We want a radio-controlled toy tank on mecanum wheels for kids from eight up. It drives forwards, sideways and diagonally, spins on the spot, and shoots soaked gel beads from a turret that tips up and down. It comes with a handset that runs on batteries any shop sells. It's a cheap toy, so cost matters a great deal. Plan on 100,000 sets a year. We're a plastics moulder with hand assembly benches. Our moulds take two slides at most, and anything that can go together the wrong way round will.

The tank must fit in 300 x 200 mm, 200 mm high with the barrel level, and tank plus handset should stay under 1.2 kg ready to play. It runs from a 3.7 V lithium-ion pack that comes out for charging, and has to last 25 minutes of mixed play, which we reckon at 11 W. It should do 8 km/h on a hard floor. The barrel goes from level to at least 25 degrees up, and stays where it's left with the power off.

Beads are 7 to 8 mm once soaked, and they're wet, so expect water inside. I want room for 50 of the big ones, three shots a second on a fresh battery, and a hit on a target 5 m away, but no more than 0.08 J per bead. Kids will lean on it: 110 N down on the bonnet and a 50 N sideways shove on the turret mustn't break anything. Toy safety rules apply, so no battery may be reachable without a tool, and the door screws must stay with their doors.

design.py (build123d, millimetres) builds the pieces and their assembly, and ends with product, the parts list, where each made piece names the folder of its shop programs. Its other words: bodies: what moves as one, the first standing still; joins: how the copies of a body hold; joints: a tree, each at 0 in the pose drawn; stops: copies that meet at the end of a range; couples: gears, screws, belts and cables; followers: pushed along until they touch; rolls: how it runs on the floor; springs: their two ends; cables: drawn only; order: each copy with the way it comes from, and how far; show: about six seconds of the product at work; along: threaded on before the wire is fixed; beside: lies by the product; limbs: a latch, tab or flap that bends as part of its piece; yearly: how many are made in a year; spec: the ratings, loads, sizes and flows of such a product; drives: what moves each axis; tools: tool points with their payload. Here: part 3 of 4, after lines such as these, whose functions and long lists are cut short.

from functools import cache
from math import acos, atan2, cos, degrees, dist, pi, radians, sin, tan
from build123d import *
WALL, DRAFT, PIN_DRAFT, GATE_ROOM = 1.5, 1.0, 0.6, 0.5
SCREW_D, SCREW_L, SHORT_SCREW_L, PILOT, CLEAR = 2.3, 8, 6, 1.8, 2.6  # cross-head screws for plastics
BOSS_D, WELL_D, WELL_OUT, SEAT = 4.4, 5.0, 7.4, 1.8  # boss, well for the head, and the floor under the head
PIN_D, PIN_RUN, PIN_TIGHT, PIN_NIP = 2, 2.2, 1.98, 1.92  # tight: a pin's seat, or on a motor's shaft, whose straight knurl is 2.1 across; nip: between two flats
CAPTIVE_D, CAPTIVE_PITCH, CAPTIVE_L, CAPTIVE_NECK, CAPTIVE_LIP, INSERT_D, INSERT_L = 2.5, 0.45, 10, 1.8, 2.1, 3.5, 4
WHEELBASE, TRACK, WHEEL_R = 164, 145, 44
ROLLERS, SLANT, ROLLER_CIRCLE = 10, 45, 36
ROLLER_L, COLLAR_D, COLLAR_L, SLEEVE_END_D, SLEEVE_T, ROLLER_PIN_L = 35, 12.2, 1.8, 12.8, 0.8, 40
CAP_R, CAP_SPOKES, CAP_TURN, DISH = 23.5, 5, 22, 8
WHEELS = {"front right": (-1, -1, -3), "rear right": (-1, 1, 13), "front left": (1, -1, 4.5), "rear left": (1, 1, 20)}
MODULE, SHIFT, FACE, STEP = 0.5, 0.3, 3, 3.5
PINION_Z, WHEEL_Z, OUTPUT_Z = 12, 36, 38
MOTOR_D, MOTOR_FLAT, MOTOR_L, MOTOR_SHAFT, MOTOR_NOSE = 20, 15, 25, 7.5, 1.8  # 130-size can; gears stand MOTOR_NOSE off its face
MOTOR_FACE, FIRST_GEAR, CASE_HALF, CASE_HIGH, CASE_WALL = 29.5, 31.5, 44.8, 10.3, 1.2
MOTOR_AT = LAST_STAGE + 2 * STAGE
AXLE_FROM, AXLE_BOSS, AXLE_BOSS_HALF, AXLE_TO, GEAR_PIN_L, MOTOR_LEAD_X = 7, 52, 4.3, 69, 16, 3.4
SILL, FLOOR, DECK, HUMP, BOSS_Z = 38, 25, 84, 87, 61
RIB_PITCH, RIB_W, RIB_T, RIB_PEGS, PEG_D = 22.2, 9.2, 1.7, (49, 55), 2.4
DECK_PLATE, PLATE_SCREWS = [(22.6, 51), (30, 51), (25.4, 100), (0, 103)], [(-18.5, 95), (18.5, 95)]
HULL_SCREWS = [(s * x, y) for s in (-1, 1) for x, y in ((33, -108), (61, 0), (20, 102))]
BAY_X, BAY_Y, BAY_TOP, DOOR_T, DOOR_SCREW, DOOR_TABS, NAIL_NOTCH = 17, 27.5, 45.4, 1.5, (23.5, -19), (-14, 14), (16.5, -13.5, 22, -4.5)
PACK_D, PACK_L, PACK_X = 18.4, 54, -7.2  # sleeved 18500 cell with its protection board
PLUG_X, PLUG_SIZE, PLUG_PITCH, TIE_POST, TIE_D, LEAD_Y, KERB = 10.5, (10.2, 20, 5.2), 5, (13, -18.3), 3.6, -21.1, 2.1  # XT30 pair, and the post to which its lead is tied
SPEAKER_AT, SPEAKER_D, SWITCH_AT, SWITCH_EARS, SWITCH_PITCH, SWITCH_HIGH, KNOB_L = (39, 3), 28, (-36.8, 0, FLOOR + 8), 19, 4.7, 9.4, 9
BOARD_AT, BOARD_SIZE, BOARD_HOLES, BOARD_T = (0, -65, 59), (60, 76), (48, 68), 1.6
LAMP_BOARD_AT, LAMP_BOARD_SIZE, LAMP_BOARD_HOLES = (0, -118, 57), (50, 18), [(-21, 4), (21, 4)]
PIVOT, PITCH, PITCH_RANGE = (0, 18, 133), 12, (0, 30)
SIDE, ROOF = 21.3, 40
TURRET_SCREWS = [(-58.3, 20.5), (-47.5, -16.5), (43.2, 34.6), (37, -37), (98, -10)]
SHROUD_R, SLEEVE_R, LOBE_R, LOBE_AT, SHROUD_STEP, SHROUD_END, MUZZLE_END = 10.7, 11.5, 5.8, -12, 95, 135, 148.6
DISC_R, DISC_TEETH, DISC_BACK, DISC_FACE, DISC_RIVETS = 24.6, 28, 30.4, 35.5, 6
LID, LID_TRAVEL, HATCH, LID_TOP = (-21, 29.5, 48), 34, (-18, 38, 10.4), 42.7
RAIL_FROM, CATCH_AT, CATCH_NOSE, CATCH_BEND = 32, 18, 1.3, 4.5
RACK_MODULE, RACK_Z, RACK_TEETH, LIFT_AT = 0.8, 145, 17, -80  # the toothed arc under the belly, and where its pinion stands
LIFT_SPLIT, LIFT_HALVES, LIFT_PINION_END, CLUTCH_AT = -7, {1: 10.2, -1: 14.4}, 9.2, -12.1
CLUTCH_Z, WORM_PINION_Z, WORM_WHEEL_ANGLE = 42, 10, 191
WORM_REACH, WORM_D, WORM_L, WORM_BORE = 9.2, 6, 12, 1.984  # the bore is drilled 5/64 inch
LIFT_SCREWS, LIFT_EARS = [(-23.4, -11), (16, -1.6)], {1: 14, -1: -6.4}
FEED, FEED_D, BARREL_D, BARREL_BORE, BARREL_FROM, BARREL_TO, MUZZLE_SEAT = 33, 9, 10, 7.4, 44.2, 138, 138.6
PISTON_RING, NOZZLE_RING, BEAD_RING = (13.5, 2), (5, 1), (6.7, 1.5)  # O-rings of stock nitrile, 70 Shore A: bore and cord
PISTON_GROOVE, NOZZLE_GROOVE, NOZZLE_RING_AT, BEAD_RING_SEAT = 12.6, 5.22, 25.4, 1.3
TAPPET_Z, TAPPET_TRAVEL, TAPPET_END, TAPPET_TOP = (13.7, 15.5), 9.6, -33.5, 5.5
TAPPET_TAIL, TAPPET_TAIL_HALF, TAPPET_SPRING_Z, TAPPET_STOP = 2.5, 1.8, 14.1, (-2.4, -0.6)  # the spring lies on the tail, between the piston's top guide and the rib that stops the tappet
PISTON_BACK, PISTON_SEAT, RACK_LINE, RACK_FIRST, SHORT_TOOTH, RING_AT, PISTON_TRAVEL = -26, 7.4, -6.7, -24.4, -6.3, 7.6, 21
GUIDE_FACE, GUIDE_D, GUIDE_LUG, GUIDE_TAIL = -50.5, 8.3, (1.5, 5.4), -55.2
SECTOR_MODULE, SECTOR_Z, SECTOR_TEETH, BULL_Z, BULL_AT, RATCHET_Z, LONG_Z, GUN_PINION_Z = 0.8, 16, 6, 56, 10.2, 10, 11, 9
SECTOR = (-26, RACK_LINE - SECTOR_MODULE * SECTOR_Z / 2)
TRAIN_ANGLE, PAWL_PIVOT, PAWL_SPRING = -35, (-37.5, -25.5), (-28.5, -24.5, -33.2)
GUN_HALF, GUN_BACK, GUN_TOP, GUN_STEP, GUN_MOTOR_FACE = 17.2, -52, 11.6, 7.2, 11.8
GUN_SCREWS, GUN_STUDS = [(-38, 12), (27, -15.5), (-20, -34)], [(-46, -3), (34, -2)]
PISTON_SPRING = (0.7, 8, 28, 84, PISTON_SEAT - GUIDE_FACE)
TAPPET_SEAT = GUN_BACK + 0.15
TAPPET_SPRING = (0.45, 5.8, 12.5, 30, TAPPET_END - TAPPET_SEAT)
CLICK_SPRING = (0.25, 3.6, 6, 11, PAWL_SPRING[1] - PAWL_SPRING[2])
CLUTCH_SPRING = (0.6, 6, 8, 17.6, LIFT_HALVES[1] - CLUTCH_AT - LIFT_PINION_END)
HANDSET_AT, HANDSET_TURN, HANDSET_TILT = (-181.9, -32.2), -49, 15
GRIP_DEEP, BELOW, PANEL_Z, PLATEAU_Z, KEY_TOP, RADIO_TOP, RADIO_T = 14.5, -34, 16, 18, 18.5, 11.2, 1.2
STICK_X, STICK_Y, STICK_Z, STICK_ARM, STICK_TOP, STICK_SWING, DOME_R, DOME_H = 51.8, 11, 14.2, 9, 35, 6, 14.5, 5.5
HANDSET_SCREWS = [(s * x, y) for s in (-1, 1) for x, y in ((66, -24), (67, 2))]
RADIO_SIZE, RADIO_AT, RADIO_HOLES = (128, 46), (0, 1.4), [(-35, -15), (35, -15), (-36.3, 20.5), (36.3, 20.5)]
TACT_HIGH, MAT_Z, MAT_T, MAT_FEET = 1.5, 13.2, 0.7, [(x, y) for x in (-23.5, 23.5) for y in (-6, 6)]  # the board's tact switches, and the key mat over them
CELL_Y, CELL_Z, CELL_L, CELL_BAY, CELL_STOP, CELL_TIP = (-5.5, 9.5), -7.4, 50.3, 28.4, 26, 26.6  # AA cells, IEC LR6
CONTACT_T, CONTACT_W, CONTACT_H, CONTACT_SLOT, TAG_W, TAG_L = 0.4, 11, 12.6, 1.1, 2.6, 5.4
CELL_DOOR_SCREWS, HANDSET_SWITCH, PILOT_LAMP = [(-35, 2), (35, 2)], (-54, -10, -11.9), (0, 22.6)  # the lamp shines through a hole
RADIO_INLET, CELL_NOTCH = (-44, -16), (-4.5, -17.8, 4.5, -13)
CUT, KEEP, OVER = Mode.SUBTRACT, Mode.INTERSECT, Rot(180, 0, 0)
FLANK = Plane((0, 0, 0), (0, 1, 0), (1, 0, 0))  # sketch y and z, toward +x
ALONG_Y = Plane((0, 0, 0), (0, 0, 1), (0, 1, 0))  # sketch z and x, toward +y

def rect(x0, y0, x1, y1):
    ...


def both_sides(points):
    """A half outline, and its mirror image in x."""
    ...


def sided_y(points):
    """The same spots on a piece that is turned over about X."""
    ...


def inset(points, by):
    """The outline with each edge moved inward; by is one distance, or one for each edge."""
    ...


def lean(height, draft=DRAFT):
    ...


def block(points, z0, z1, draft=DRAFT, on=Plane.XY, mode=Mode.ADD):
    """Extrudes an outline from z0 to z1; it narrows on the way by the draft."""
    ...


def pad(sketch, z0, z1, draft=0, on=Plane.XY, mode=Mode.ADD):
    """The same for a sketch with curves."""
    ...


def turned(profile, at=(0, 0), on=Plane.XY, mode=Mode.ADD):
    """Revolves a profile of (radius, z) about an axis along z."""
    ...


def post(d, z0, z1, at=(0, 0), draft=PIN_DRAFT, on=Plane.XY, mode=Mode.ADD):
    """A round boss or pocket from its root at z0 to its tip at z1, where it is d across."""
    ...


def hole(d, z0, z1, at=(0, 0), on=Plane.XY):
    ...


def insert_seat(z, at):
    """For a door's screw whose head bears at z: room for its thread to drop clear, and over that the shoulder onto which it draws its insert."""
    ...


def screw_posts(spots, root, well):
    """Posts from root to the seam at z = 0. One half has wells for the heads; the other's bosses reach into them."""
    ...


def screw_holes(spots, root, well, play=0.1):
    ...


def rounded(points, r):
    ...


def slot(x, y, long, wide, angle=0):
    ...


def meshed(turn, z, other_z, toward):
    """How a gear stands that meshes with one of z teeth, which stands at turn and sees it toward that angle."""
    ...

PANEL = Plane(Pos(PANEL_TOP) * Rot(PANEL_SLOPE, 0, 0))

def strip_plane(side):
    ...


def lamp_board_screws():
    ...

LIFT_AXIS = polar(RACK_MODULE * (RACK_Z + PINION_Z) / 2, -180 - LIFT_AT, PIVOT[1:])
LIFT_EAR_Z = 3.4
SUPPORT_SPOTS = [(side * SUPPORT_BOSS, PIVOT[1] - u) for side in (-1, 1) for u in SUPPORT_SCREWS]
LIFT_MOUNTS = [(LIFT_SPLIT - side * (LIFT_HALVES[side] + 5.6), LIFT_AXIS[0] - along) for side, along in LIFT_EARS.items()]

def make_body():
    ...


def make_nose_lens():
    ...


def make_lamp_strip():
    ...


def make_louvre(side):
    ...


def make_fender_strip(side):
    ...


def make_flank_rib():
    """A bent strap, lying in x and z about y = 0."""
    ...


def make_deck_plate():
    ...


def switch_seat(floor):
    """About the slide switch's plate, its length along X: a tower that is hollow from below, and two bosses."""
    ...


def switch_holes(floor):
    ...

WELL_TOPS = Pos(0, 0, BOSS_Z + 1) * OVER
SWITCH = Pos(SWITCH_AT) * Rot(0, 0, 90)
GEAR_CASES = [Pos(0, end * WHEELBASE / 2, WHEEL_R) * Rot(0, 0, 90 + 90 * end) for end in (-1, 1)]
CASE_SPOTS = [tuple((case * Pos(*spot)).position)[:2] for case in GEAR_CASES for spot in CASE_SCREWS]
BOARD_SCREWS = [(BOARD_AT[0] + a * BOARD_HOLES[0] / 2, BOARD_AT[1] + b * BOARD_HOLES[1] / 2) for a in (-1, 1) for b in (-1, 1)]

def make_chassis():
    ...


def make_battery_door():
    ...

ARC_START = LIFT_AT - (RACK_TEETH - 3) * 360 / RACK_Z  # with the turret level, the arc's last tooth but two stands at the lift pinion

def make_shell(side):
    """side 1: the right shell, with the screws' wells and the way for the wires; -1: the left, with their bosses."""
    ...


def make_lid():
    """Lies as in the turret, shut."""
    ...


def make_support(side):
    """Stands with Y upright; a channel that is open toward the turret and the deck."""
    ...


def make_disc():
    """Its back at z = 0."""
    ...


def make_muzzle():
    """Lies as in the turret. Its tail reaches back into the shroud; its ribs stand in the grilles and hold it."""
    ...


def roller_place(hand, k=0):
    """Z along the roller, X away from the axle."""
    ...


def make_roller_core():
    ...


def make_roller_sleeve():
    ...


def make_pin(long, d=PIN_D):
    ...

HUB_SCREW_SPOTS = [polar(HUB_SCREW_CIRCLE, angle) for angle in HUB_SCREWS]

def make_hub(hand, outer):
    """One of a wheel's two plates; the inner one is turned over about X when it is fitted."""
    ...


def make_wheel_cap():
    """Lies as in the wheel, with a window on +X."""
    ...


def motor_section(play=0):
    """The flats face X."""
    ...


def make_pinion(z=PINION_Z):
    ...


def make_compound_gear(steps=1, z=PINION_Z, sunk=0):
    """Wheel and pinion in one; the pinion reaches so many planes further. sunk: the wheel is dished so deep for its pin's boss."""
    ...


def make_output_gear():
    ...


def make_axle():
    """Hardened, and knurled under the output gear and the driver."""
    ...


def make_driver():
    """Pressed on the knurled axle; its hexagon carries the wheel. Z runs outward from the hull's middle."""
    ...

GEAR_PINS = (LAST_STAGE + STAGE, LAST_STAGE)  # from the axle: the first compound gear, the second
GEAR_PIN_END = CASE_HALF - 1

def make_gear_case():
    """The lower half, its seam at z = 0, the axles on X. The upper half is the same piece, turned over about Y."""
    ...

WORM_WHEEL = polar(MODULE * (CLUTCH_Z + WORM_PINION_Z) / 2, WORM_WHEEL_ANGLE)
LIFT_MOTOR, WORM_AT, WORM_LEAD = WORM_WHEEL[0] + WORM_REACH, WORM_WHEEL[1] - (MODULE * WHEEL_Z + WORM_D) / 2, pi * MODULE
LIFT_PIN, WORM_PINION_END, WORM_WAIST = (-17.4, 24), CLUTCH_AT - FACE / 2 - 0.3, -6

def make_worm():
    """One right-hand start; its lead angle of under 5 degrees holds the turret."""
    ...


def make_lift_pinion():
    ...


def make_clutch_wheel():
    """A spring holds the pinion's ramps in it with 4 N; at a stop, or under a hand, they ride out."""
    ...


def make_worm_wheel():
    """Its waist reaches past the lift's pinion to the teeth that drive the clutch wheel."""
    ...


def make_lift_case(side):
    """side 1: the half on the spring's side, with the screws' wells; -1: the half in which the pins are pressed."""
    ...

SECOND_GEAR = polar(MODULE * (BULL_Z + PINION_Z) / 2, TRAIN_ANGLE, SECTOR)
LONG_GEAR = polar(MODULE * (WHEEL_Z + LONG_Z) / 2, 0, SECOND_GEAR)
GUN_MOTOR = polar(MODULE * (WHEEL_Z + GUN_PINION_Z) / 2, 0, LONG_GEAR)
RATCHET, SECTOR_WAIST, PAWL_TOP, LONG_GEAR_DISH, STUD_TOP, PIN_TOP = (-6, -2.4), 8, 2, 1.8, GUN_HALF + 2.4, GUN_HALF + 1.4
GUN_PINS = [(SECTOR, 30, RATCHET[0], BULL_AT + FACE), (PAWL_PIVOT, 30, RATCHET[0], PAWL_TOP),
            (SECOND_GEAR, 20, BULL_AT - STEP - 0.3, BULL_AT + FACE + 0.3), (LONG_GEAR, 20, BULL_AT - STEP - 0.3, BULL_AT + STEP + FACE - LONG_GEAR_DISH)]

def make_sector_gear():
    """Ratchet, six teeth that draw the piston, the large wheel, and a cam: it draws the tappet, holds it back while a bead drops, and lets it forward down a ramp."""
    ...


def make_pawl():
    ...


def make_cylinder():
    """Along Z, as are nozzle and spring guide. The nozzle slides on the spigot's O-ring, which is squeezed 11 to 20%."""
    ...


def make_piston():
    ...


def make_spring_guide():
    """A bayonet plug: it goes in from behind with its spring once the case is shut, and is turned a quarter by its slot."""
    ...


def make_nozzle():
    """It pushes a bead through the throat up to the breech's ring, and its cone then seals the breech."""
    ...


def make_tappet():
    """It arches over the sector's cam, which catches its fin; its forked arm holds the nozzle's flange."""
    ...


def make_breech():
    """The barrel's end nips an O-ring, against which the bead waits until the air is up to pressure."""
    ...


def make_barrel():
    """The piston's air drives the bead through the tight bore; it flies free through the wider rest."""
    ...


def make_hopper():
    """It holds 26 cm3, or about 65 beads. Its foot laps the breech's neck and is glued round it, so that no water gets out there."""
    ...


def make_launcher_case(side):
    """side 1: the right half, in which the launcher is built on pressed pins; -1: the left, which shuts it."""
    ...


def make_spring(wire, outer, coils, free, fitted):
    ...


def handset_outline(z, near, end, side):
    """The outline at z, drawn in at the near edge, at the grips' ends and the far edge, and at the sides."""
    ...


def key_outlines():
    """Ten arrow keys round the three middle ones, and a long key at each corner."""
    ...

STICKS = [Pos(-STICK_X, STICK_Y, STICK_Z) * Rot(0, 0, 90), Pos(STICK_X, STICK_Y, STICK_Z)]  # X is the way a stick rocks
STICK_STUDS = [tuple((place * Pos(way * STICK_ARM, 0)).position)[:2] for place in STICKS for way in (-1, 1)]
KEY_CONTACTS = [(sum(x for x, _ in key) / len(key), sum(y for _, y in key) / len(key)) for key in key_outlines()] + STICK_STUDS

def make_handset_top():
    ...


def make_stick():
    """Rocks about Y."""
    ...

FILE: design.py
def make_key_mat():
    """A sheet on feet that carries the keys. Each key, and each of the studs that centre the sticks, has a pip over a tact switch of its own."""
    with BuildPart() as p:
        half = [(26, -21), (26, 7), (39, 7), (39, -2.5), (64, -2.5), (64, 24), (39, 24), (39, 15), (26, 15), (26, 21)]
        block(both_sides(half), MAT_Z, MAT_Z + MAT_T, 0)
        with Locations(*MAT_FEET):
            post(2.4, MAT_Z, RADIO_TOP, draft=5)
        with Locations(*[(way * STICK_X, STICK_Y) for way in (-1, 1)]), GridLocations(14, 14, 2, 2):
            post(2.4, MAT_Z, RADIO_TOP, draft=5)
        with Locations(*STICK_STUDS):  # the stick's arms press them 0.1 down; one clicks its switch at four fifths of the swing, under 1.1 N of the thumb
            post(2, MAT_Z + MAT_T, STICK_Z + 0.9, draft=15)
        with Locations(*KEY_CONTACTS):
            post(2.6, MAT_Z, RADIO_TOP + TACT_HIGH + 0.2, draft=15)
        with Locations(*STICKS):
            block(rect(-4.2, -7, 4.2, 7), -4, 0, 0, mode=CUT)
        pad(Sketch([rounded(key, 1).face() for key in key_outlines()]), MAT_Z + MAT_T, KEY_TOP)
        chamfer(p.edges().group_by(Axis.Z)[-1], 0.4)
    return p.part


# the underside slopes, so that the handset lies tipped toward its user
UNDERSIDE = Plane(Pos(0, -36.3, -GRIP_DEEP) * Rot(-HANDSET_TILT, 0, 0))


def underside_z(y, up=0):
    return -GRIP_DEEP - (y + 36.3) * tan(radians(HANDSET_TILT)) + up


@cache
def handset_bottom(skin=0):
    with BuildPart() as p:
        loft([handset_outline(z, *(v + skin for v in drawn_in)) for z, *drawn_in in ((skin, 0, 0, 0), (-11, 0.5, 0.6, 1.6), (-22, 1.4, 2, 5), (BELOW, 3, 4.5, 11))])
        split(bisect_by=UNDERSIDE.offset(skin), keep=Keep.TOP)
        fillet(p.faces().filter_by(lambda f: f.normal_at().dot(UNDERSIDE.z_dir) < -0.999)[0].edges(), 3 - skin)
    return p.part


CELL_ROOM = rect(-CELL_BAY, CELL_Y[0] - 7.7, CELL_BAY, CELL_Y[1] + 7.7)
CONTACT_BACK = CELL_BAY - 0.1
CELL_DOOR_SEAT = underside_z(CELL_DOOR_SCREWS[0][1]) + 3.2  # where the door's screws bear


def cell_door_plate(play, low, high, ends=0):
    """The door's outline seen along z, between two heights over the underside; its recess is longer at the ends, for the gate mark."""
    with BuildPart() as p:
        with BuildSketch() as s:
            add(rounded(inset(CELL_ROOM, play - 1.6), 1.5))
            with Locations((0, CELL_DOOR_SCREWS[0][1])):
                SlotOverall(2 * (CELL_DOOR_SCREWS[1][0] + 4.5 + ends - play), 9 - 2 * play)
        pad(s.sketch, BELOW, -8)
        split(bisect_by=UNDERSIDE.offset(low), keep=Keep.TOP)
        split(bisect_by=UNDERSIDE.offset(high), keep=Keep.BOTTOM)
    return p.part


def cell_nail_notch(grow):
    """Beside the door and deeper than it; with grow, the wall round it."""
    with BuildPart() as p:
        block(inset(rect(*CELL_NOTCH), -grow), underside_z(CELL_NOTCH[3], -1), -8, 3)
        split(bisect_by=UNDERSIDE.offset(DOOR_T + 0.9 + grow), keep=Keep.BOTTOM)
    return p.part


@cache
def make_handset_bottom():
    """Its cell bay."""
    with BuildPart() as inside:
        block(inset(CELL_ROOM, -1.8), BELOW, 1.4, PIN_DRAFT)
        add([cell_door_plate(-1.3, 0.5, DOOR_T + 1.4, GATE_ROOM), cell_nail_notch(1.3)])
        with Locations(*CELL_DOOR_SCREWS):
            post(10.4, BELOW, CELL_DOOR_SEAT + 2.6)
            post(INSERT_D + 3.5, CELL_DOOR_SEAT + 2, CELL_DOOR_SEAT + CAPTIVE_L)
        with Locations((0, -8), (0, 8)):
            post(3, 1, RADIO_TOP - RADIO_T)
        with Locations((-STICK_X, STICK_Y), (STICK_X, STICK_Y)):  # they catch the board when a thumb bears down on a stick
            block(rect(-1.1, -4, 1.1, 4), BELOW, RADIO_TOP - RADIO_T - 0.25, PIN_DRAFT)
        with Locations(HANDSET_SWITCH):
            switch_seat(-14)
        with Locations(OVER):
            screw_posts(sided_y(HANDSET_SCREWS), -BELOW, True)
        split(bisect_by=UNDERSIDE.offset(0.5), keep=Keep.TOP)
    with BuildPart() as stops:  # walls that stop the cells at both ends, and behind which the contacts are pressed in
        for end in (-1, 1):
            block(rect(end * CELL_STOP, CELL_ROOM[0][1] - 0.6, end * (CELL_BAY + 0.6), CELL_ROOM[2][1] + 0.6), 0.5, -CONTACT_H - 0.4, PIN_DRAFT)
            with Locations(*[(0, y) for y in CELL_Y]):
                block(rect(0, -4.2, end * CELL_BAY, 4.2), -CONTACT_H - 1, 0, PIN_DRAFT, mode=CUT)
        for low, high, end in ((CELL_Y[0], CELL_Y[0], -1), (CELL_Y[1], CELL_Y[1], -1), (*CELL_Y, 1)):
            block(rect(end * (CELL_BAY - CONTACT_SLOT - 0.12), low - CONTACT_W / 2 - 0.08, end * (CELL_BAY + 0.14), high + CONTACT_W / 2 + 0.08), -CONTACT_H - 1, 0, PIN_DRAFT, mode=CUT)
    with BuildPart() as p:
        add(handset_bottom())
        add(handset_bottom(WALL), mode=CUT)
        add(inside.part)
        block(inset(CELL_ROOM, -lean(-BELOW, PIN_DRAFT)), BELOW, 0, PIN_DRAFT, mode=CUT)
        add(stops.part)
        add([cell_door_plate(0, -1, DOOR_T, GATE_ROOM), cell_nail_notch(0)], mode=CUT)
        for spot in CELL_DOOR_SCREWS:
            post(8.1, BELOW, CELL_DOOR_SEAT + 1.4, spot, mode=CUT)
            insert_seat(CELL_DOOR_SEAT, spot)
        with Locations(*[(-CELL_BAY, y) for y in CELL_Y]):  # the tags pass the ceiling
            block(rect(0, -TAG_W / 2 - 0.2, CONTACT_SLOT, TAG_W / 2 + 0.2), -1, 2, 0, mode=CUT)
        with Locations(HANDSET_SWITCH):
            switch_holes(-12)
        with Locations(OVER):
            screw_holes(sided_y(HANDSET_SCREWS), -BELOW, True)
    return p.part


def make_cell_door():
    with BuildPart() as p:
        add(cell_door_plate(0.25, 0, DOOR_T))
        with Locations(*CELL_DOOR_SCREWS):
            post(7.7, CELL_DOOR_SEAT - 6, CELL_DOOR_SEAT + 1.4)
        with Locations((-13, 0), (13, 0)):
            block(rect(-0.8, CELL_Y[0] - 4, 0.8, CELL_Y[1] + 4), BELOW, CELL_Z - 7.5, PIN_DRAFT)
        split(bisect_by=UNDERSIDE, keep=Keep.TOP)
        with Locations(*CELL_DOOR_SCREWS):
            post(5.4, BELOW, CELL_DOOR_SEAT, mode=CUT)
            hole(CAPTIVE_LIP, CELL_DOOR_SEAT - 1, CELL_DOOR_SEAT + 2)
    return p.part


# ======================================================================== boards, bare
def make_board(size, holes, thick=BOARD_T):
    with BuildPart() as p:
        with BuildSketch():
            RectangleRounded(*size, 2)
            with Locations(*holes):
                Circle(CLEAR / 2 + 0.05, mode=CUT)
        extrude(amount=thick)
    return p.part


def make_main_board():
    return make_board(BOARD_SIZE, [(x - BOARD_AT[0], y - BOARD_AT[1]) for x, y in BOARD_SCREWS])


def make_lamp_board():
    return make_board(LAMP_BOARD_SIZE, LAMP_BOARD_HOLES)


def make_radio_board():
    return make_board(RADIO_SIZE, [(x - RADIO_AT[0], y - RADIO_AT[1]) for x, y in RADIO_HOLES], thick=RADIO_T)


# ======================================================================== bought parts
def make_screw(long):
    with BuildPart() as p:
        turned([(0, -long), (0.25, -long), (SCREW_D / 2, 1.8 - long), (SCREW_D / 2, 0), (2.2, 0), (2.2, 1.1), (1.45, 1.9), (0, 1.9)])
        with PolarLocations(0, 2, 0, 180):
            block(rect(-1.15, -0.25, 1.15, 0.25), 2, 0.8, 0, mode=CUT)
    return p.part


MOTOR_TABS = [(6, -4), (6, 4)]


def make_motor_can():
    with BuildPart() as p:
        pad(motor_section(), 0, -MOTOR_L)
        post(6, 0, 1.6, draft=0)
        post(10, -MOTOR_L, -MOTOR_L - 2, draft=0)
        with Locations(*MOTOR_TABS):
            block(rect(-0.2, -0.9, 0.2, 0.9), -MOTOR_L, -MOTOR_L - 1.8, 0)
        turned([(0, -26.2), (1.03, -26.2), (1.03, -20), (6.8, -20), (6.8, -3), (1.03, -3), (1.03, 1.6), (0, 1.6)], mode=CUT)
    return p.part


def make_motor_rotor():
    with BuildPart() as p:
        turned([(0, -26), (1, -26), (1, -19.8), (2.4, -19.8), (2.4, -16), (6.4, -16), (6.4, -5), (1.8, -5), (1.8, -3.2), (1, -3.2), (1, MOTOR_SHAFT - 0.2), (0.8, MOTOR_SHAFT), (0, MOTOR_SHAFT)])
    return p.part


def make_switch():
    with BuildPart() as p:
        pad(slot(0, 0, SWITCH_EARS + 5, 6.8), 0, 0.5)
        block(rect(-6.35, -3.3, 6.35, 3.3), 0.5, 6.9, 0)
        block(rect(-4.7, -1.9, 4.7, 1.9), 0.5, 3, 0, mode=CUT)
        block(rect(-3, -1.55, 3, 1.55), 0, 1, 0, mode=CUT)
        with GridLocations(SWITCH_PITCH, 0, 3, 1):
            block(rect(-0.4, -1, 0.4, 1), 6.9, SWITCH_HIGH, 0)
        with Locations((-SWITCH_EARS / 2, 0), (SWITCH_EARS / 2, 0)):
            hole(CLEAR, 0, 1)
    return p.part


def make_switch_knob():
    """Switched on; it slides 3 toward -X."""
    with BuildPart() as p:
        block(rect(0, -1.5, 3, 1.5), 0.6, -KNOB_L, 0)
        block(rect(-1.5, -1.85, 4.5, 1.85), 0.55, 2.95, 0)
    return p.part


def make_speaker():
    with BuildPart() as p:
        turned([(0, 1.6), (5, 2), (12.4, 0.4), (12.6, 0), (SPEAKER_D / 2, 0), (SPEAKER_D / 2, 2.2), (8, 3), (8, 5), (0, 5)])
    return p.part


def make_pack():
    with BuildPart() as p:
        Cylinder(PACK_D / 2, PACK_L)
        fillet(p.edges().filter_by(GeomType.CIRCLE), 1.2)
    return p.part


def make_plug():
    with BuildPart() as p:
        Box(*PLUG_SIZE, align=(Align.CENTER, Align.CENTER, Align.MIN))
        chamfer(p.edges().filter_by(Axis.Y).group_by(Axis.X)[0], 1.4)
    return p.part


def make_cable_tie():
    """Drawn tight round the post at its origin, and round the two wires beside it."""
    with BuildPart() as p:
        pad(slot(0, -1.05, TIE_D + 4.1, TIE_D + 2, 90), 0, 2.5)
        block(rect(TIE_D / 2 + 0.2, -3, TIE_D / 2 + 4.4, 1), 0, 4.4, 0)
        pad(slot(0, -1.05, TIE_D + 2.1, TIE_D, 90), 0, 2.5, mode=CUT)
    return p.part


def make_led():
    with BuildPart() as p:
        Cylinder(4, 9.6, align=(Align.CENTER, Align.CENTER, Align.MIN))
        fillet(p.edges().sort_by(Axis.Z)[-1], 3)
        with GridLocations(0, 2.54, 1, 2):
            post(0.5, 0, -4, draft=0)
    return p.part


def make_cell():
    with BuildPart() as p:
        turned([(0, 0), (6.75, 0), (7.15, 0.5), (7.15, 48.6), (6.75, 49.1), (2.55, 49.1), (2.55, CELL_L), (0, CELL_L)])
    return p.part


def make_contact(*poles):
    """A plate for a battery bay's end wall, Z toward the cells and X up. poles: the place along Y of each button (1) and conical spring (-1). One for a single cell has a solder tag."""
    places = [y for y, _ in poles]
    with BuildPart() as p:
        block(rect(-CELL_Z - CONTACT_H, min(places) - CONTACT_W / 2, -CELL_Z, max(places) + CONTACT_W / 2), 0, CONTACT_T, 0)
        for y, pole in poles:
            if pole > 0:
                turned([(0, 0), (3, 0), (3, CONTACT_T), (1.6, CONTACT_BACK - CELL_TIP), (0, CONTACT_BACK - CELL_TIP)], (0, y))
            else:
                fitted = CONTACT_BACK + CELL_TIP - CELL_L
                turned([(3.3, CONTACT_T), (3.9, CONTACT_T), (2.3, fitted), (1.7, fitted)], (0, y))
        if len(poles) == 1:
            block(rect(0, -TAG_W / 2, TAG_L - CELL_Z, TAG_W / 2), 0, CONTACT_T, 0)
    return p.part

def make_captive_screw():
    """A pan head, a neck, and as much thread as its insert has."""
    neck, r = INSERT_L - CAPTIVE_L, CAPTIVE_D / 2
    with BuildPart() as p:
        turned([(0, -CAPTIVE_L), (r - 0.3, -CAPTIVE_L), (r, 0.3 - CAPTIVE_L), (r, neck), (CAPTIVE_NECK / 2, neck), (CAPTIVE_NECK / 2, 0), (2.5, 0), (2.5, 1.2), (1.6, 2.1), (0, 2.1)])
        with PolarLocations(0, 2, 0, 180):
            block(rect(-1.3, -0.3, 1.3, 0.3), 2.2, 0.8, 0, mode=CUT)
    return p.part


def make_insert():
    with BuildPart() as p:
        turned(rect(CAPTIVE_D / 2, -INSERT_L, INSERT_D / 2, 0))
    return p.part


def make_o_ring(inside, cord):
    with BuildPart() as p:
        Torus((inside + cord) / 2, cord / 2)
    return p.part


# ======================================================================== where the pieces stand
TURRET_LEVEL = Plane(PIVOT, (0, -1, 0), (-1, 0, 0)).location
TURRET = TURRET_LEVEL * Rot(0, 0, PITCH)
BORE_LINE = TURRET * FLANK.location
LIFT = Plane((LIFT_SPLIT, *LIFT_AXIS), (0, -1, 0), (-1, 0, 0)).location
HANDSET = Pos(*HANDSET_AT) * Rot(0, 0, HANDSET_TURN) * Rot(HANDSET_TILT, 0, 0) * Pos(0, 0, -underside_z(0))
HANDS = [-side * end for side, end, _ in WHEELS.values()]  # like hands stand on the diagonals
HUBS = [Pos(side * TRACK / 2, end * WHEELBASE / 2, WHEEL_R) * Rot(turn, 0, 0) * Plane((0, 0, 0), (0, 0, 1), (side, 0, 0)).location for side, end, turn in WHEELS.values()]
ROLLER_PLACES = [hub * roller_place(hand, k) for hub, hand in zip(HUBS, HANDS) for k in range(ROLLERS)]
# a wheel's drive: Z outward from the hull's middle, X from the axle toward the motor
DRIVES = [Plane((0, end * WHEELBASE / 2, WHEEL_R), (0, -end, 0), (side, 0, 0)).location for side, end, _ in WHEELS.values()]

SECOND_TURN = meshed(0, OUTPUT_Z, PINION_Z, 0)
FIRST_TURN = meshed(SECOND_TURN, WHEEL_Z, PINION_Z, 0)
LIFT_TURN = meshed(ARC_START + PITCH, RACK_Z, PINION_Z, LIFT_AT)
WORM_WHEEL_TURN = meshed(LIFT_TURN, CLUTCH_Z, WORM_PINION_Z, WORM_WHEEL_ANGLE)
GUN_TURN = meshed(0, BULL_Z, PINION_Z, TRAIN_ANGLE)
LONG_TURN = meshed(GUN_TURN, WHEEL_Z, LONG_Z, 0)

# four wheel motors, the launcher's, the lift's
MOTORS = [*(drive * Pos(MOTOR_AT, 0, MOTOR_FACE) for drive in DRIVES), TURRET * Pos(*GUN_MOTOR, GUN_MOTOR_FACE), LIFT * Plane((LIFT_MOTOR, WORM_AT, 0), (0, 1, 0), (-1, 0, 0)).location]
PINIONS = [motor * Pos(0, 0, MOTOR_NOSE) * Rot(0, 0, meshed(FIRST_TURN, WHEEL_Z, PINION_Z, 0)) for motor in MOTORS[:4]]
GUN_PINION = MOTORS[4] * Pos(0, 0, MOTOR_NOSE) * Rot(0, 0, meshed(LONG_TURN, WHEEL_Z, GUN_PINION_Z, 0))
COMPOUNDS = [*(drive * Pos(x, 0, FIRST_GEAR + k * STEP) * Rot(0, 0, turn) for drive in DRIVES for k, (x, turn) in enumerate(zip(GEAR_PINS, (FIRST_TURN, SECOND_TURN)))),
             TURRET * Pos(*SECOND_GEAR, BULL_AT - STEP) * Rot(0, 0, GUN_TURN)]
WORM = MOTORS[5] * Pos(0, 0, MOTOR_NOSE) * Rot(0, 0, WHEEL_Z * (WORM_WHEEL_TURN + 90) - 360 * (WORM_REACH - MOTOR_NOSE) / WORM_LEAD)
CLUTCH = LIFT * Pos(0, 0, CLUTCH_AT) * Rot(0, 0, LIFT_TURN) * OVER
SWITCHES = [SWITCH, HANDSET * Pos(HANDSET_SWITCH)]
# the bridge, then the two with tags: the near cell's plus, the far cell's minus
CONTACTS = [HANDSET * Plane((end * CONTACT_BACK, y, CELL_Z), (0, 0, 1), (-end, 0, 0)).location for end, y in ((1, 0), *((-1, y) for y in CELL_Y))]
CELLS = [HANDSET * Pos(0, y, CELL_Z) * Rot(0, way * 90, 0) * Pos(0, 0, CELL_TIP - CELL_L) for y, way in zip(CELL_Y, (-1, 1))]
MAIN_BOARD, LAMP_BOARD, RADIO_BOARD = Pos(BOARD_AT), Pos(LAMP_BOARD_AT), HANDSET * Pos(*RADIO_AT, RADIO_TOP - RADIO_T)
PACK = Pos(PACK_X, 0, FLOOR + DOOR_T + PACK_D / 2) * Rot(90, 0, 0)
PLUG = Pos(PLUG_X, -2, FLOOR + DOOR_T)
SPEAKER = Pos(*SPEAKER_AT, FLOOR + WALL + 1.4)
MUZZLE_LAMP = BORE_LINE * Pos(LOBE_AT - 0.5, 0, SHROUD_END + 2)


def seats(place, spots, z=1 + SEAT):
    return [place * Pos(*spot, z) for spot in spots]


def from_below(spots, z, place=Pos()):
    return [place * Pos(*spot, z) * OVER for spot in spots]


SCREWS = {
    "Hull screw": seats(WELL_TOPS, sided_y(HULL_SCREWS)),
    "Gear case screw": seats(Pos(), CASE_SPOTS, WHEEL_R + 1.6),
    "Board screw": seats(Pos(), BOARD_SCREWS, BOARD_AT[2] + BOARD_T) + from_below(lamp_board_screws(), LAMP_BOARD_AT[2]),
    "Deck screw": seats(Pos(), PLATE_SCREWS, HUMP - 0.4),
    "Support screw": from_below(SUPPORT_SPOTS, DECK - WALL),
    "Lift screw": seats(LIFT, LIFT_SCREWS) + from_below(LIFT_MOUNTS, LIFT_AXIS[1] + LIFT_EAR_Z - SEAT),
    "Turret screw": seats(TURRET, TURRET_SCREWS),
    "Launcher screw": seats(TURRET, GUN_SCREWS),
    "Hub screw": [seat for hub in HUBS for seat in seats(hub * OVER, HUB_SCREW_SPOTS)],
    "Wheel screw": [hub * Pos(0, 0, DISH + 1.4) for hub in HUBS],
    "Handset screw": seats(HANDSET * OVER, sided_y(HANDSET_SCREWS)),
}
SHORT_SCREWS = {
    "Switch screw": [seat for switch in SWITCHES for seat in seats(switch, [(-SWITCH_EARS / 2, 0), (SWITCH_EARS / 2, 0)], 0.5)],
    "Radio screw": from_below(RADIO_HOLES, RADIO_TOP - RADIO_T, HANDSET),
}
CAPTIVE_SCREWS = {"Door screw": from_below([DOOR_SCREW], FLOOR), "Cell door screw": from_below(CELL_DOOR_SCREWS, CELL_DOOR_SEAT, HANDSET)}

if __name__ == "__main__":
    screw, short_screw, core, sleeve, roller_pin = make_screw(SCREW_L), make_screw(SHORT_SCREW_L), make_roller_core(), make_roller_sleeve(), make_pin(ROLLER_PIN_L)
    rib, disc, cap, stick, cell, captive_screw, insert = make_flank_rib(), make_disc(), make_wheel_cap(), make_stick(), make_cell(), make_captive_screw(), make_insert()
    case, pinion, compound, output_gear, axle, driver = make_gear_case(), make_pinion(), make_compound_gear(), make_output_gear(), make_axle(), make_driver()
    can, rotor, switch, knob, gear_pin = make_motor_can(), make_motor_rotor(), make_switch(), make_switch_knob(), make_pin(GEAR_PIN_L)
    assembly = Compound(children=[
        make_chassis(),  # Chassis-1
        make_body(),  # Body-1
        make_battery_door(),  # Battery door-1
        make_nose_lens(),  # Nose lens-1
        make_lamp_strip(),  # Lamp strip-1
        PANEL.location * Pos(0, 0, -0.6) * make_louvre(1),  # Left louvre-1
        PANEL.location * Pos(0, 0, -0.6) * make_louvre(-1),  # Right louvre-1
        strip_plane(1).location * make_fender_strip(1),  # Left fender strip-1
        strip_plane(-1).location * make_fender_strip(-1),  # Right fender strip-1
        *[Rot(0, 0, turn) * Pos(0, k * RIB_PITCH) * rib for turn in (0, 180) for k in (-1, 0, 1)],  # Flank rib
        Pos(0, 0, HUMP) * make_deck_plate(),  # Deck plate-1
        MAIN_BOARD * make_main_board(),  # Main board-1
        LAMP_BOARD * make_lamp_board(),  # Lamp board-1
        PACK * make_pack(),  # Battery pack-1
        PLUG * make_plug(),  # Battery plug-1
        Pos(*TIE_POST, BAY_TOP + KERB) * make_cable_tie(),  # Cable tie-1
        SPEAKER * make_speaker(),  # Speaker-1
        *[place * switch for place in SWITCHES],  # Slide switch
        *[place * knob for place in SWITCHES],  # Switch knob
        *[place * half * case for place in GEAR_CASES for half in (Rot(), Rot(0, 180, 0))],  # Gear case
        *[place * can for place in MOTORS[:5]],  # Motor can
        *[place * rotor for place in MOTORS[:5]],  # Motor rotor
        MOTORS[5] * can,  # Lift motor can-1
        MOTORS[5] * rotor,  # Lift motor rotor-1
        *[place * pinion for place in PINIONS],  # Pinion
        *[place * compound for place in COMPOUNDS],  # Compound gear
        *[drive * Pos(x, 0, GEAR_PIN_END - GEAR_PIN_L) * gear_pin for drive in DRIVES for x in GEAR_PINS],  # Gear pin
        *[drive * Pos(0, 0, FIRST_GEAR + 2 * STEP) * output_gear for drive in DRIVES],  # Output gear
        *[drive * Pos(0, 0, AXLE_FROM) * axle for drive in DRIVES],  # Axle
        *[hub * Pos(0, 0, -TRACK / 2) * driver for hub in HUBS],  # Wheel driver
        *[hub * make_hub(1, True) for hub, hand in zip(HUBS, HANDS) if hand > 0],  # Right-hand outer hub
        *[hub * make_hub(-1, True) for hub, hand in zip(HUBS, HANDS) if hand < 0],  # Left-hand outer hub
        *[hub * OVER * make_hub(1, False) for hub, hand in zip(HUBS, HANDS) if hand > 0],  # Right-hand inner hub
        *[hub * OVER * make_hub(-1, False) for hub, hand in zip(HUBS, HANDS) if hand < 0],  # Left-hand inner hub
        *[hub * Rot(0, 0, hand * CAP_TURN) * cap for hub, hand in zip(HUBS, HANDS)],  # Wheel cap
        *[place * core for place in ROLLER_PLACES],  # Roller core
        *[place * sleeve for place in ROLLER_PLACES],  # Roller tyre
        *[place * Pos(0, 0, -ROLLER_PIN_L / 2) * roller_pin for place in ROLLER_PLACES],  # Roller pin
        LIFT * make_lift_case(1),  # Right lift case-1
        LIFT * make_lift_case(-1),  # Left lift case-1
        WORM * make_worm(),  # Worm-1
        LIFT * Pos(*WORM_WHEEL) * Rot(0, 0, WORM_WHEEL_TURN) * make_worm_wheel(),  # Worm wheel-1
        CLUTCH * make_clutch_wheel(),  # Clutch wheel-1
        CLUTCH * make_lift_pinion(),  # Lift pinion-1
        LIFT * Pos(0, 0, CLUTCH_AT + LIFT_PINION_END) * make_spring(*CLUTCH_SPRING),  # Clutch spring-1
        *[LIFT * Pos(*spot, LIFT_PIN[0]) * make_pin(LIFT_PIN[1]) for spot in ((0, 0), WORM_WHEEL)],  # Lift pin
        TURRET_LEVEL * make_support(1),  # Right support-1
        TURRET_LEVEL * make_support(-1),  # Left support-1
        *[TURRET * half * Pos(0, 0, DISC_BACK) * disc for half in (Rot(), OVER)],  # Pivot disc
        TURRET * make_shell(1),  # Right turret shell-1
        TURRET * make_shell(-1),  # Left turret shell-1
        TURRET * make_lid(),  # Lid-1
        TURRET * make_muzzle(),  # Muzzle-1
        MUZZLE_LAMP * make_led(),  # Muzzle lamp-1
        TURRET * make_hopper(),  # Hopper-1
        TURRET * make_launcher_case(1),  # Right launcher case-1
        TURRET * make_launcher_case(-1),  # Left launcher case-1
        *[TURRET * Pos(*spot, PIN_TOP - long) * make_pin(long) for spot, long, *_ in GUN_PINS[:2]],  # Long launcher pin
        *[TURRET * Pos(*spot, PIN_TOP - long) * make_pin(long) for spot, long, *_ in GUN_PINS[2:]],  # Short launcher pin
        GUN_PINION * make_pinion(GUN_PINION_Z),  # Launcher pinion-1
        TURRET * Pos(*LONG_GEAR, BULL_AT + STEP + FACE) * Rot(0, 0, LONG_TURN) * OVER * make_compound_gear(2, LONG_Z, LONG_GEAR_DISH),  # Long gear-1
        TURRET * Pos(*SECTOR) * make_sector_gear(),  # Sector gear-1
        TURRET * make_pawl(),  # Pawl-1
        TURRET * ALONG_Y.location * Pos(0, PAWL_SPRING[0], PAWL_SPRING[2]) * make_spring(*CLICK_SPRING),  # Pawl spring-1
        BORE_LINE * make_cylinder(),  # Cylinder-1
        TURRET * make_piston(),  # Piston-1
        BORE_LINE * Pos(0, 0, RING_AT) * make_o_ring(*PISTON_RING),  # Piston ring-1
        BORE_LINE * Pos(0, 0, NOZZLE_RING_AT) * make_o_ring(*NOZZLE_RING),  # Nozzle ring-1
        BORE_LINE * Pos(0, 0, BARREL_FROM - BEAD_RING_SEAT / 2) * make_o_ring(*BEAD_RING),  # Bead ring-1
        BORE_LINE * make_spring_guide(),  # Spring guide-1
        BORE_LINE * Pos(0, 0, GUIDE_FACE) * make_spring(*PISTON_SPRING),  # Piston spring-1
        BORE_LINE * make_nozzle(),  # Nozzle-1
        TURRET * make_tappet(),  # Tappet-1
        BORE_LINE * Pos(TAPPET_TAIL, TAPPET_SPRING_Z, TAPPET_SEAT) * make_spring(*TAPPET_SPRING),  # Tappet spring-1
        TURRET * make_breech(),  # Breech-1
        BORE_LINE * Pos(0, 0, BARREL_FROM) * make_barrel(),  # Barrel-1
        HANDSET * make_handset_top(),  # Handset top-1
        HANDSET * make_handset_bottom(),  # Handset bottom-1
        HANDSET * make_cell_door(),  # Cell door-1
        HANDSET * make_key_mat(),  # Key mat-1
        *[HANDSET * place * stick for place in STICKS],  # Stick
        RADIO_BOARD * make_radio_board(),  # Radio board-1
        CONTACTS[0] * make_contact((CELL_Y[0], -1), (CELL_Y[1], 1)),  # Bridge contact-1
        CONTACTS[1] * make_contact((0, 1)),  # Cell contact-1
        CONTACTS[2] * make_contact((0, -1)),  # Spring contact-1
        *[place * cell for place in CELLS],  # AA cell
        *[seat * screw for seat in SCREWS["Hull screw"]],  # Hull screw
        *[seat * screw for seat in SCREWS["Gear case screw"]],  # Gear case screw
        *[seat * screw for seat in SCREWS["Board screw"]],  # Board screw
        *[seat * screw for seat in SCREWS["Deck screw"]],  # Deck screw
        *[seat * screw for seat in SCREWS["Support screw"]],  # Support screw
        *[seat * screw for seat in SCREWS["Lift screw"]],  # Lift screw
        *[seat * screw for seat in SCREWS["Turret screw"]],  # Turret screw
        *[seat * screw for seat in SCREWS["Launcher screw"]],  # Launcher screw
        *[seat * screw for seat in SCREWS["Hub screw"]],  # Hub screw
        *[seat * screw for seat in SCREWS["Wheel screw"]],  # Wheel screw
        *[seat * screw for seat in SCREWS["Handset screw"]],  # Handset screw
        *[seat * short_screw for seat in SHORT_SCREWS["Switch screw"]],  # Switch screw
        *[seat * short_screw for seat in SHORT_SCREWS["Radio screw"]],  # Radio screw
        *[seat * captive_screw for seat in CAPTIVE_SCREWS["Door screw"]],  # Door screw
        *[seat * captive_screw for seat in CAPTIVE_SCREWS["Cell door screw"]],  # Cell door screw
        *[seat * Pos(0, 0, INSERT_L - CAPTIVE_L) * insert for places in CAPTIVE_SCREWS.values() for seat in places],  # Door insert
    ])


# ======================================================================== the product
def at(place, *point):
    """A point of a placed piece, in the product's frame."""
    return [round(v, 3) for v in (place * Pos(*point or (0, 0, 0))).position]


def way(place, *direction):
    return [round(v, 5) for v in (place * Pos(*direction or (0, 0, 1))).position - place.position]


def copies(name, *numbers):
    return [f"{name}-{n}" for n in numbers]


def ones(*names):
    return [f"{name}-1" for name in names]


def made(material, finish, *names):
    return {name: {"folder": name.lower().replace(" ", "_").replace("-", "_"), "material": material, "finish": finish} for name in names}


def hinge(name, on, place, **more):
    return {"name": name, "type": "hinge", "on": on, "moves": name, "at": at(place), "axis": way(place), **more}


def slide(name, on, place, travel, **more):
    return {**hinge(name, on, place, range=list(travel), **more), "type": "slide"}


def couple(follows, drive, ratio, *between):
    return {"follows": follows, "drive": drive, "ratio": ratio, "between": list(between)}


BLACK, BLUE, SILVER, WHITE = "#262628 plastic", "#1478f0 plastic", "silver paint", "white plastic"
MOTOR, SLOW_MOTOR = (f"130-size brushed DC motor 3.7 V {rpm} rpm, with knurled shaft and suppression capacitor" for rpm in (17000, 9000))
SLIDE_SWITCH = "panel slide switch with ears at 19 mm and a 9 mm knob, 30 V 0.5 A"
pieces = {
    **made("ABS", BLACK, "Chassis", "Body", "Battery door", "Right turret shell", "Left turret shell", "Lid", "Hopper", "Handset top", "Handset bottom", "Cell door", "Stick",
           "Gear case", "Left lift case", "Right lift case", "Right launcher case", "Left launcher case", "Cylinder", "Breech",
           "Right-hand outer hub", "Left-hand outer hub", "Right-hand inner hub", "Left-hand inner hub"),
    **made("ABS", SILVER, "Left louvre", "Right louvre", "Left fender strip", "Right fender strip", "Flank rib", "Deck plate", "Right support", "Left support", "Pivot disc"),
    **made("ABS", "#48494c plastic", "Wheel cap"),
    **made("ABS", BLUE, "Muzzle", "Roller core"),
    **made("TPE", "black rubber", "Roller tyre"),
    **made("silicone", BLUE, "Key mat"),
    **made("PC", "frosted clear", "Nose lens", "Lamp strip"),
    **made("acetal (POM)", WHITE, "Pinion", "Launcher pinion", "Compound gear", "Long gear", "Output gear", "Wheel driver", "Worm wheel", "Clutch wheel", "Lift pinion", "Sector gear", "Pawl", "Piston", "Spring guide",
           "Nozzle", "Tappet"),
    **made("brass C360", "brass", "Worm"),
    **made("bolt steel 23MnB4", "nickel", "Axle"),
    **made("aluminium 6063-T6", "aluminium", "Barrel"),
    **made("stainless steel 304", "stainless steel", "Piston spring", "Tappet spring", "Pawl spring", "Clutch spring"),
    **made("FR4", "green", "Main board", "Radio board"),
    **made("FR4", "white", "Lamp board"),
    "Motor can": {"bought": MOTOR, "finish": "zinc steel", "material": "steel", "grams": 11},
    "Motor rotor": {"bought": MOTOR, "finish": "copper", "material": "steel", "grams": 5},
    "Lift motor can": {"bought": SLOW_MOTOR, "finish": "zinc steel", "material": "steel", "grams": 11},
    "Lift motor rotor": {"bought": SLOW_MOTOR, "finish": "copper", "material": "steel", "grams": 5},
    "Slide switch": {"bought": SLIDE_SWITCH, "finish": "zinc steel", "material": "steel", "grams": 2},
    "Switch knob": {"bought": SLIDE_SWITCH, "finish": "black plastic", "material": "PA6", "grams": 0.2},
    "Battery pack": {"bought": "high-drain lithium-ion battery pack 3.7 V 1.3 Ah 13 A, with protection board and thermistor", "finish": "blue plastic", "material": "steel", "grams": 34},
    "Battery plug": {"bought": "plug and socket XT30, 2 poles, 15 A", "finish": "yellow plastic", "material": "PA6", "grams": 1.8},
    "Cable tie": {"bought": "cable tie 2.5 mm", "finish": "white plastic", "material": "PA6", "grams": 0.1},
    "Speaker": {"bought": "speaker 28 mm, 8 ohm 0.5 W", "finish": "zinc steel", "material": "steel", "grams": 5},
    "Muzzle lamp": {"bought": "white LED 8 mm without flange, 3.1 V 20 mA", "finish": "clear", "material": "acrylic", "grams": 0.7},
    "AA cell": {"bought": "CELL AA"},
    **{name: {"bought": "ORING {}x{}".format(*size)} for name, size in (("Piston ring", PISTON_RING), ("Nozzle ring", NOZZLE_RING), ("Bead ring", BEAD_RING))},
    **{name: {"bought": f"nickel-plated AA battery contact, {kind}", "finish": "nickel", "material": "steel", "grams": grams, "flexible": True}
       for name, kind, grams in (("Cell contact", "button with solder tag", 0.5), ("Spring contact", "conical spring with solder tag", 0.7), ("Bridge contact", "button and conical spring", 1.3))},
    **{name: {"bought": f"captive pan head screw M{CAPTIVE_D}x{CAPTIVE_L} with cross recess", "finish": "nickel", "material": "steel", "grams": 0.5,
              "threads": [{"male": True, "d": CAPTIVE_D, "pitch": CAPTIVE_PITCH, "from": [0, 0, INSERT_L - CAPTIVE_L], "to": [0, 0, -CAPTIVE_L]}]} for name in CAPTIVE_SCREWS},
    "Door insert": {"bought": f"INSERT M{CAPTIVE_D}x{INSERT_L}"},
    "Roller pin": {"bought": f"hardened steel pin {PIN_D}x{ROLLER_PIN_L}", "finish": "nickel", "material": "steel", "grams": 0.98},
    # the pins over 20 long are sold to the standard's section, beyond its table of lengths
    **{name: {"bought": f"ISO2338 {PIN_D}x{long}"} for name, long in (("Gear pin", GEAR_PIN_L), ("Lift pin", LIFT_PIN[1]),
                                                                       ("Long launcher pin", GUN_PINS[0][1]), ("Short launcher pin", GUN_PINS[2][1]))},
    **{name: {"bought": f"TAPPING {SCREW_D}x{long}"} for names, long in ((SCREWS, SCREW_L), (SHORT_SCREWS, SHORT_SCREW_L)) for name in names},
}

# ---- What moves
TURRET_AXIS, FORWARD, UP, DOWN = way(TURRET), way(BORE_LINE), [0, 0, 1], [0, 0, -1]
LAUNCHER_PINS = copies("Long launcher pin", 1, 2) + copies("Short launcher pin", 1, 2)
CELL_CONTACTS = ones("Bridge contact", "Cell contact", "Spring contact")
bodies = {
    "hull": ones("Chassis", "Body"),
    "turret": [*ones("Right turret shell", "Left turret shell", "Muzzle", "Muzzle lamp", "Hopper", "Right launcher case", "Left launcher case", "Cylinder", "Spring guide", "Breech", "Barrel",
                     "Nozzle ring", "Bead ring", "Piston spring", "Tappet spring", "Pawl spring"),
               *copies("Pivot disc", 1, 2), "Motor can-5", *LAUNCHER_PINS, *copies("Turret screw", 1, 2, 3, 4, 5), *copies("Launcher screw", 1, 2, 3)],
    "lid": ["Lid-1"], "lift motor": ["Lift motor rotor-1", "Worm-1"], "lift gear": ["Worm wheel-1"],
    "lift pinion": ones("Lift pinion", "Clutch wheel"),  # these two slip on each other above 0.015 N m
    "sector": ["Sector gear-1"], "launcher second gear": ["Compound gear-9"], "launcher first gear": ["Long gear-1"], "launcher motor": ["Motor rotor-5", "Launcher pinion-1"],
    "piston": ones("Piston", "Piston ring"), "tappet": ones("Tappet", "Nozzle"), "pawl": ["Pawl-1"],
    "power switch": ["Switch knob-1"], "handset switch": ["Switch knob-2"], "left stick": ["Stick-1"], "right stick": ["Stick-2"],
}
joints = [
    {**hinge("turret", "hull", TURRET, range=[limit - PITCH for limit in PITCH_RANGE]), "name": "pitch"},
    hinge("lift pinion", "hull", LIFT), hinge("lift gear", "hull", LIFT * Pos(*WORM_WHEEL)), hinge("lift motor", "hull", MOTORS[5]),
    slide("lid", "turret", BORE_LINE * Pos(ROOF, 0, RAIL_FROM), (-LID_TRAVEL, 0), after={"lid catch": CATCH_BEND}, holds_by=ones("Lid", "Right turret shell")),
    hinge("sector", "turret", TURRET * Pos(*SECTOR)), hinge("launcher second gear", "turret", COMPOUNDS[8]),
    hinge("launcher first gear", "turret", TURRET * Pos(*LONG_GEAR, BULL_AT)), hinge("launcher motor", "turret", MOTORS[4]),
    slide("piston", "turret", BORE_LINE, (-PISTON_TRAVEL, 0)), slide("tappet", "turret", BORE_LINE * Pos(0, sum(TAPPET_Z) / 2), (-TAPPET_TRAVEL, 0)),
    hinge("pawl", "turret", TURRET * Pos(*PAWL_PIVOT), range=[-8, 0]),
    *(slide(name, "hull", place * FLANK.location, (-3, 0)) for name, place in zip(("power switch", "handset switch"), SWITCHES)),
    *(hinge(name, "hull", HANDSET * place * ALONG_Y.location, range=[-STICK_SWING, STICK_SWING]) for name, place in zip(("left stick", "right stick"), STICKS)),
]
couples = [
    couple("lift pinion", "pitch", -RACK_Z / PINION_Z, "Lift pinion-1", "Right turret shell-1"),
    couple("lift gear", "lift pinion", -CLUTCH_Z / WORM_PINION_Z, "Worm wheel-1", "Clutch wheel-1"),
    couple("lift motor", "lift gear", WHEEL_Z, "Worm-1", "Worm wheel-1"),
    couple("launcher second gear", "sector", -BULL_Z / PINION_Z, "Compound gear-9", "Sector gear-1"),
    couple("launcher first gear", "launcher second gear", -WHEEL_Z / LONG_Z, "Long gear-1", "Compound gear-9"),
    couple("launcher motor", "launcher first gear", -WHEEL_Z / GUN_PINION_Z, "Launcher pinion-1", "Long gear-1"),
]
# A 17000 rpm motor gives 0.9 mN m for good, and 2.9 stalled at the 1.6 A that pack, bridge and fuse let through; the lift's slower one 0.6, and 1.8 at 0.55 A.
#   A spur stage passes 90% of it, the worm 30%.
# Pitch: 1827 to 1, so the range takes a second at full voltage. The clutch sets the peak, at a quarter of what the motor can give.
# Sector: 61 to 1 for 3.4 shots a second. Drawing the piston (5.0 to 8.5 N) and the tappet takes 0.033 N m on the mean and 0.075 at most.
#   A bead of 7.5 mm leaves at about 20 m/s, with 0.045 J; one of 7 or 8 mm at 14 m/s.
drives = [{"joint": "pitch", "by": ["Lift motor can-1", "Lift motor rotor-1"], "rated": 0.15, "peak": 0.2, "speed": 29.5},
          {"joint": "sector", "by": ["Motor can-5", "Motor rotor-5"], "rated": 0.04, "peak": 0.129, "speed": 1230}]
joins = [
    *([copy, "Body-1", "glue"] for copy in ones("Nose lens", "Lamp strip", "Left louvre", "Right louvre", "Left fender strip", "Right fender strip") + copies("Flank rib", *range(1, 7))),
    ["Speaker-1", "Chassis-1", "glue"], ["Battery plug-1", "Battery door-1", "rests"], ["Muzzle lamp-1", "Muzzle-1", "glue"],
    ["Pivot disc-1", "Right turret shell-1", "glue"], ["Pivot disc-2", "Left turret shell-1", "glue"],
    ["Worm-1", "Lift motor rotor-1", "press"], ["Launcher pinion-1", "Motor rotor-5", "press"], ["Barrel-1", "Breech-1", "glue"], ["Cable tie-1", "Chassis-1", "tie"],
    ["Hopper-1", "Breech-1", "glue"], ["Door insert-1", "Chassis-1", "press"],
    *([pin, "Right launcher case-1", "press"] for pin in LAUNCHER_PINS), *([pin, "Left lift case-1", "press"] for pin in copies("Lift pin", 1, 2)),
    *([copy, "Handset bottom-1", "press"] for copy in CELL_CONTACTS + copies("Door insert", 2, 3)),
]


def hub_copy(n, which):
    hand = HANDS[n - 1]
    return f"{'Right' if hand > 0 else 'Left'}-hand {which} hub-{HANDS[:n].count(hand)}"


def roller_numbers(n):
    return range(ROLLERS * (n - 1) + 1, ROLLERS * n + 1)


for n, corner in enumerate(WHEELS, 1):
    wheel, motor, first, second = (f"{corner} {part}" for part in ("wheel", "motor", "first gear", "second gear"))
    first_gear, second_gear = copies("Compound gear", 2 * n - 1, 2 * n)
    bodies[wheel] = [hub_copy(n, "outer"), hub_copy(n, "inner"), *(f"{name}-{n}" for name in ("Wheel cap", "Wheel screw", "Wheel driver", "Axle", "Output gear")),
                     *copies("Hub screw", 3 * n - 2, 3 * n - 1, 3 * n), *copies("Roller pin", *roller_numbers(n))]
    bodies |= {second: [second_gear], first: [first_gear], motor: [f"Motor rotor-{n}", f"Pinion-{n}"]}
    joints += [hinge(wheel, "hull", HUBS[n - 1]), hinge(second, "hull", COMPOUNDS[2 * n - 1]), hinge(first, "hull", COMPOUNDS[2 * n - 2]), hinge(motor, "hull", MOTORS[n - 1])]
    couples += [couple(second, wheel, -OUTPUT_Z / PINION_Z, second_gear, f"Output gear-{n}"), couple(first, second, -WHEEL_Z / PINION_Z, first_gear, second_gear),
                couple(motor, first, -WHEEL_Z / PINION_Z, f"Pinion-{n}", first_gear)]
    drives.append({"joint": wheel, "by": [f"Motor can-{n}", f"Motor rotor-{n}"], "rated": 0.018, "peak": 0.06, "speed": 3570})
    joins += [[f"Pinion-{n}", f"Motor rotor-{n}", "press"], [f"Output gear-{n}", f"Axle-{n}", "press"], [f"Wheel driver-{n}", f"Axle-{n}", "press"]]
    for k in roller_numbers(n):
        bodies[f"roller {k}"] = [f"Roller core-{k}", f"Roller tyre-{k}"]
        joints.append(hinge(f"roller {k}", wheel, ROLLER_PLACES[k - 1]))
        joins.append([f"Roller tyre-{k}", f"Roller core-{k}", "overmould"])


# ---- Order of assembly
def back(direction):
    return [-v for v in direction]


def put(what, direction=None, travel=30, **more):
    step = {"put": [what] if isinstance(what, str) else what, **more}
    return step | ({"from": direction, "travel": travel} if direction else {})


def group(name, *steps):
    return {"group": name, "steps": list(steps)}


def screw_in(name, *numbers):
    places = (SCREWS | SHORT_SCREWS | CAPTIVE_SCREWS)[name]
    numbers = numbers or range(1, len(places) + 1)
    return put(copies(name, *numbers), way(places[numbers[0] - 1]), 50)


def motor_with(n, gear):
    parts = ones("Lift motor can", "Lift motor rotor") if n == len(MOTORS) else [f"Motor can-{n}", f"Motor rotor-{n}"]
    return group(f"motor {n}", put(parts), put(gear, way(MOTORS[n - 1]), 12))

def wheel_steps(n):
    """Each roller comes in from the rim and slides along its pin into the outer plate; the inner plate shuts them in."""
    out, steps = way(HUBS[n - 1]), []
    for k in roller_numbers(n):
        place = ROLLER_PLACES[k - 1]
        steps += [group(f"roller {k}", put(f"Roller core-{k}"), put(f"Roller tyre-{k}", in_place="poured"), put(f"Roller pin-{k}", way(place), 45)),
                  put(f"@roller {k}", path=[way(place, 0, 0, -4.5), way(place, 30, 0, 0)])]
    return [group(f"wheel {n}", put(hub_copy(n, "outer")), *steps, put(hub_copy(n, "inner"), back(out), 40), screw_in("Hub screw", 3 * n - 2, 3 * n - 1, 3 * n)),
            put(f"@wheel {n}", out, 60), put(f"Wheel cap-{n}", out), screw_in("Wheel screw", n)]


def train_steps(n):
    """A train is slid into mesh in a nest, and laid into its case as one."""
    out = way(DRIVES[n - 1])
    steps = [put(f"Axle-{n}"), put(f"Output gear-{n}", out, 40), put(f"Wheel driver-{n}", out, 40)]
    for k in (2 * n, 2 * n - 1):
        steps += [put(f"Compound gear-{k}", back(out)), put(f"Gear pin-{k}", back(out))]
    return [group(f"train {n}", *steps, motor_with(n, f"Pinion-{n}"), put(f"@motor {n}", back(out))), put(f"@train {n}", UP)]


RIGHT, LEFT, KEYS_UP = TURRET_AXIS, back(TURRET_AXIS), way(HANDSET)
launcher = group(
    "launcher", put("Right launcher case-1"), put(LAUNCHER_PINS, LEFT, 45), put("Tappet-1", LEFT, 40), put("Long gear-1", LEFT), put("Sector gear-1", LEFT, 40),
    put("Compound gear-9", LEFT), put("Pawl-1", LEFT), put("Pawl spring-1", LEFT),
    group("piston", put("Piston-1"), put("Piston ring-1", FORWARD, 10)), group("breech", put("Breech-1"), put("Bead ring-1", FORWARD, 15), put("Barrel-1", FORWARD)),
    group("air line", put("Cylinder-1"), put("Nozzle ring-1", FORWARD, 10), put("@piston", back(FORWARD), 45), put("Nozzle-1", FORWARD), put("@breech", FORWARD)),
    put("@air line", LEFT, 40), put("Tappet spring-1", LEFT, 40), motor_with(5, "Launcher pinion-1"), put("@motor 5", LEFT, 40), put("Left launcher case-1", LEFT, 40), screw_in("Launcher screw"),
    put("Piston spring-1", back(FORWARD), 70), put("Spring guide-1", back(FORWARD), 35, turn={"at": at(BORE_LINE), "axis": FORWARD, "angle": -90}))
turret_steps = group(
    "turret", put("Left turret shell-1"),
    group("muzzle", put("Muzzle-1"), put("Muzzle lamp-1", FORWARD)),
    group("gun", launcher, put("@launcher"), put("@muzzle", FORWARD, 60), put("Hopper-1", way(TURRET, 0, 1, 0)), put("Lid-1", way(TURRET, 0, 1, 0))),
    put("@gun", RIGHT, 50), put("Right turret shell-1", RIGHT, 50), screw_in("Turret screw"),
    put("Right support-1", RIGHT), put("Left support-1", LEFT), put("Pivot disc-1", RIGHT), put("Pivot disc-2", LEFT))
lift = group(
    "lift", put("Left lift case-1"), put(copies("Lift pin", 1, 2), RIGHT), put("Clutch wheel-1", RIGHT), put("Lift pinion-1", RIGHT), put("Worm wheel-1", RIGHT), put("Clutch spring-1", RIGHT),
    motor_with(6, "Worm-1"), put("@motor 6", RIGHT), put("Right lift case-1", RIGHT), screw_in("Lift screw", 1, 2))
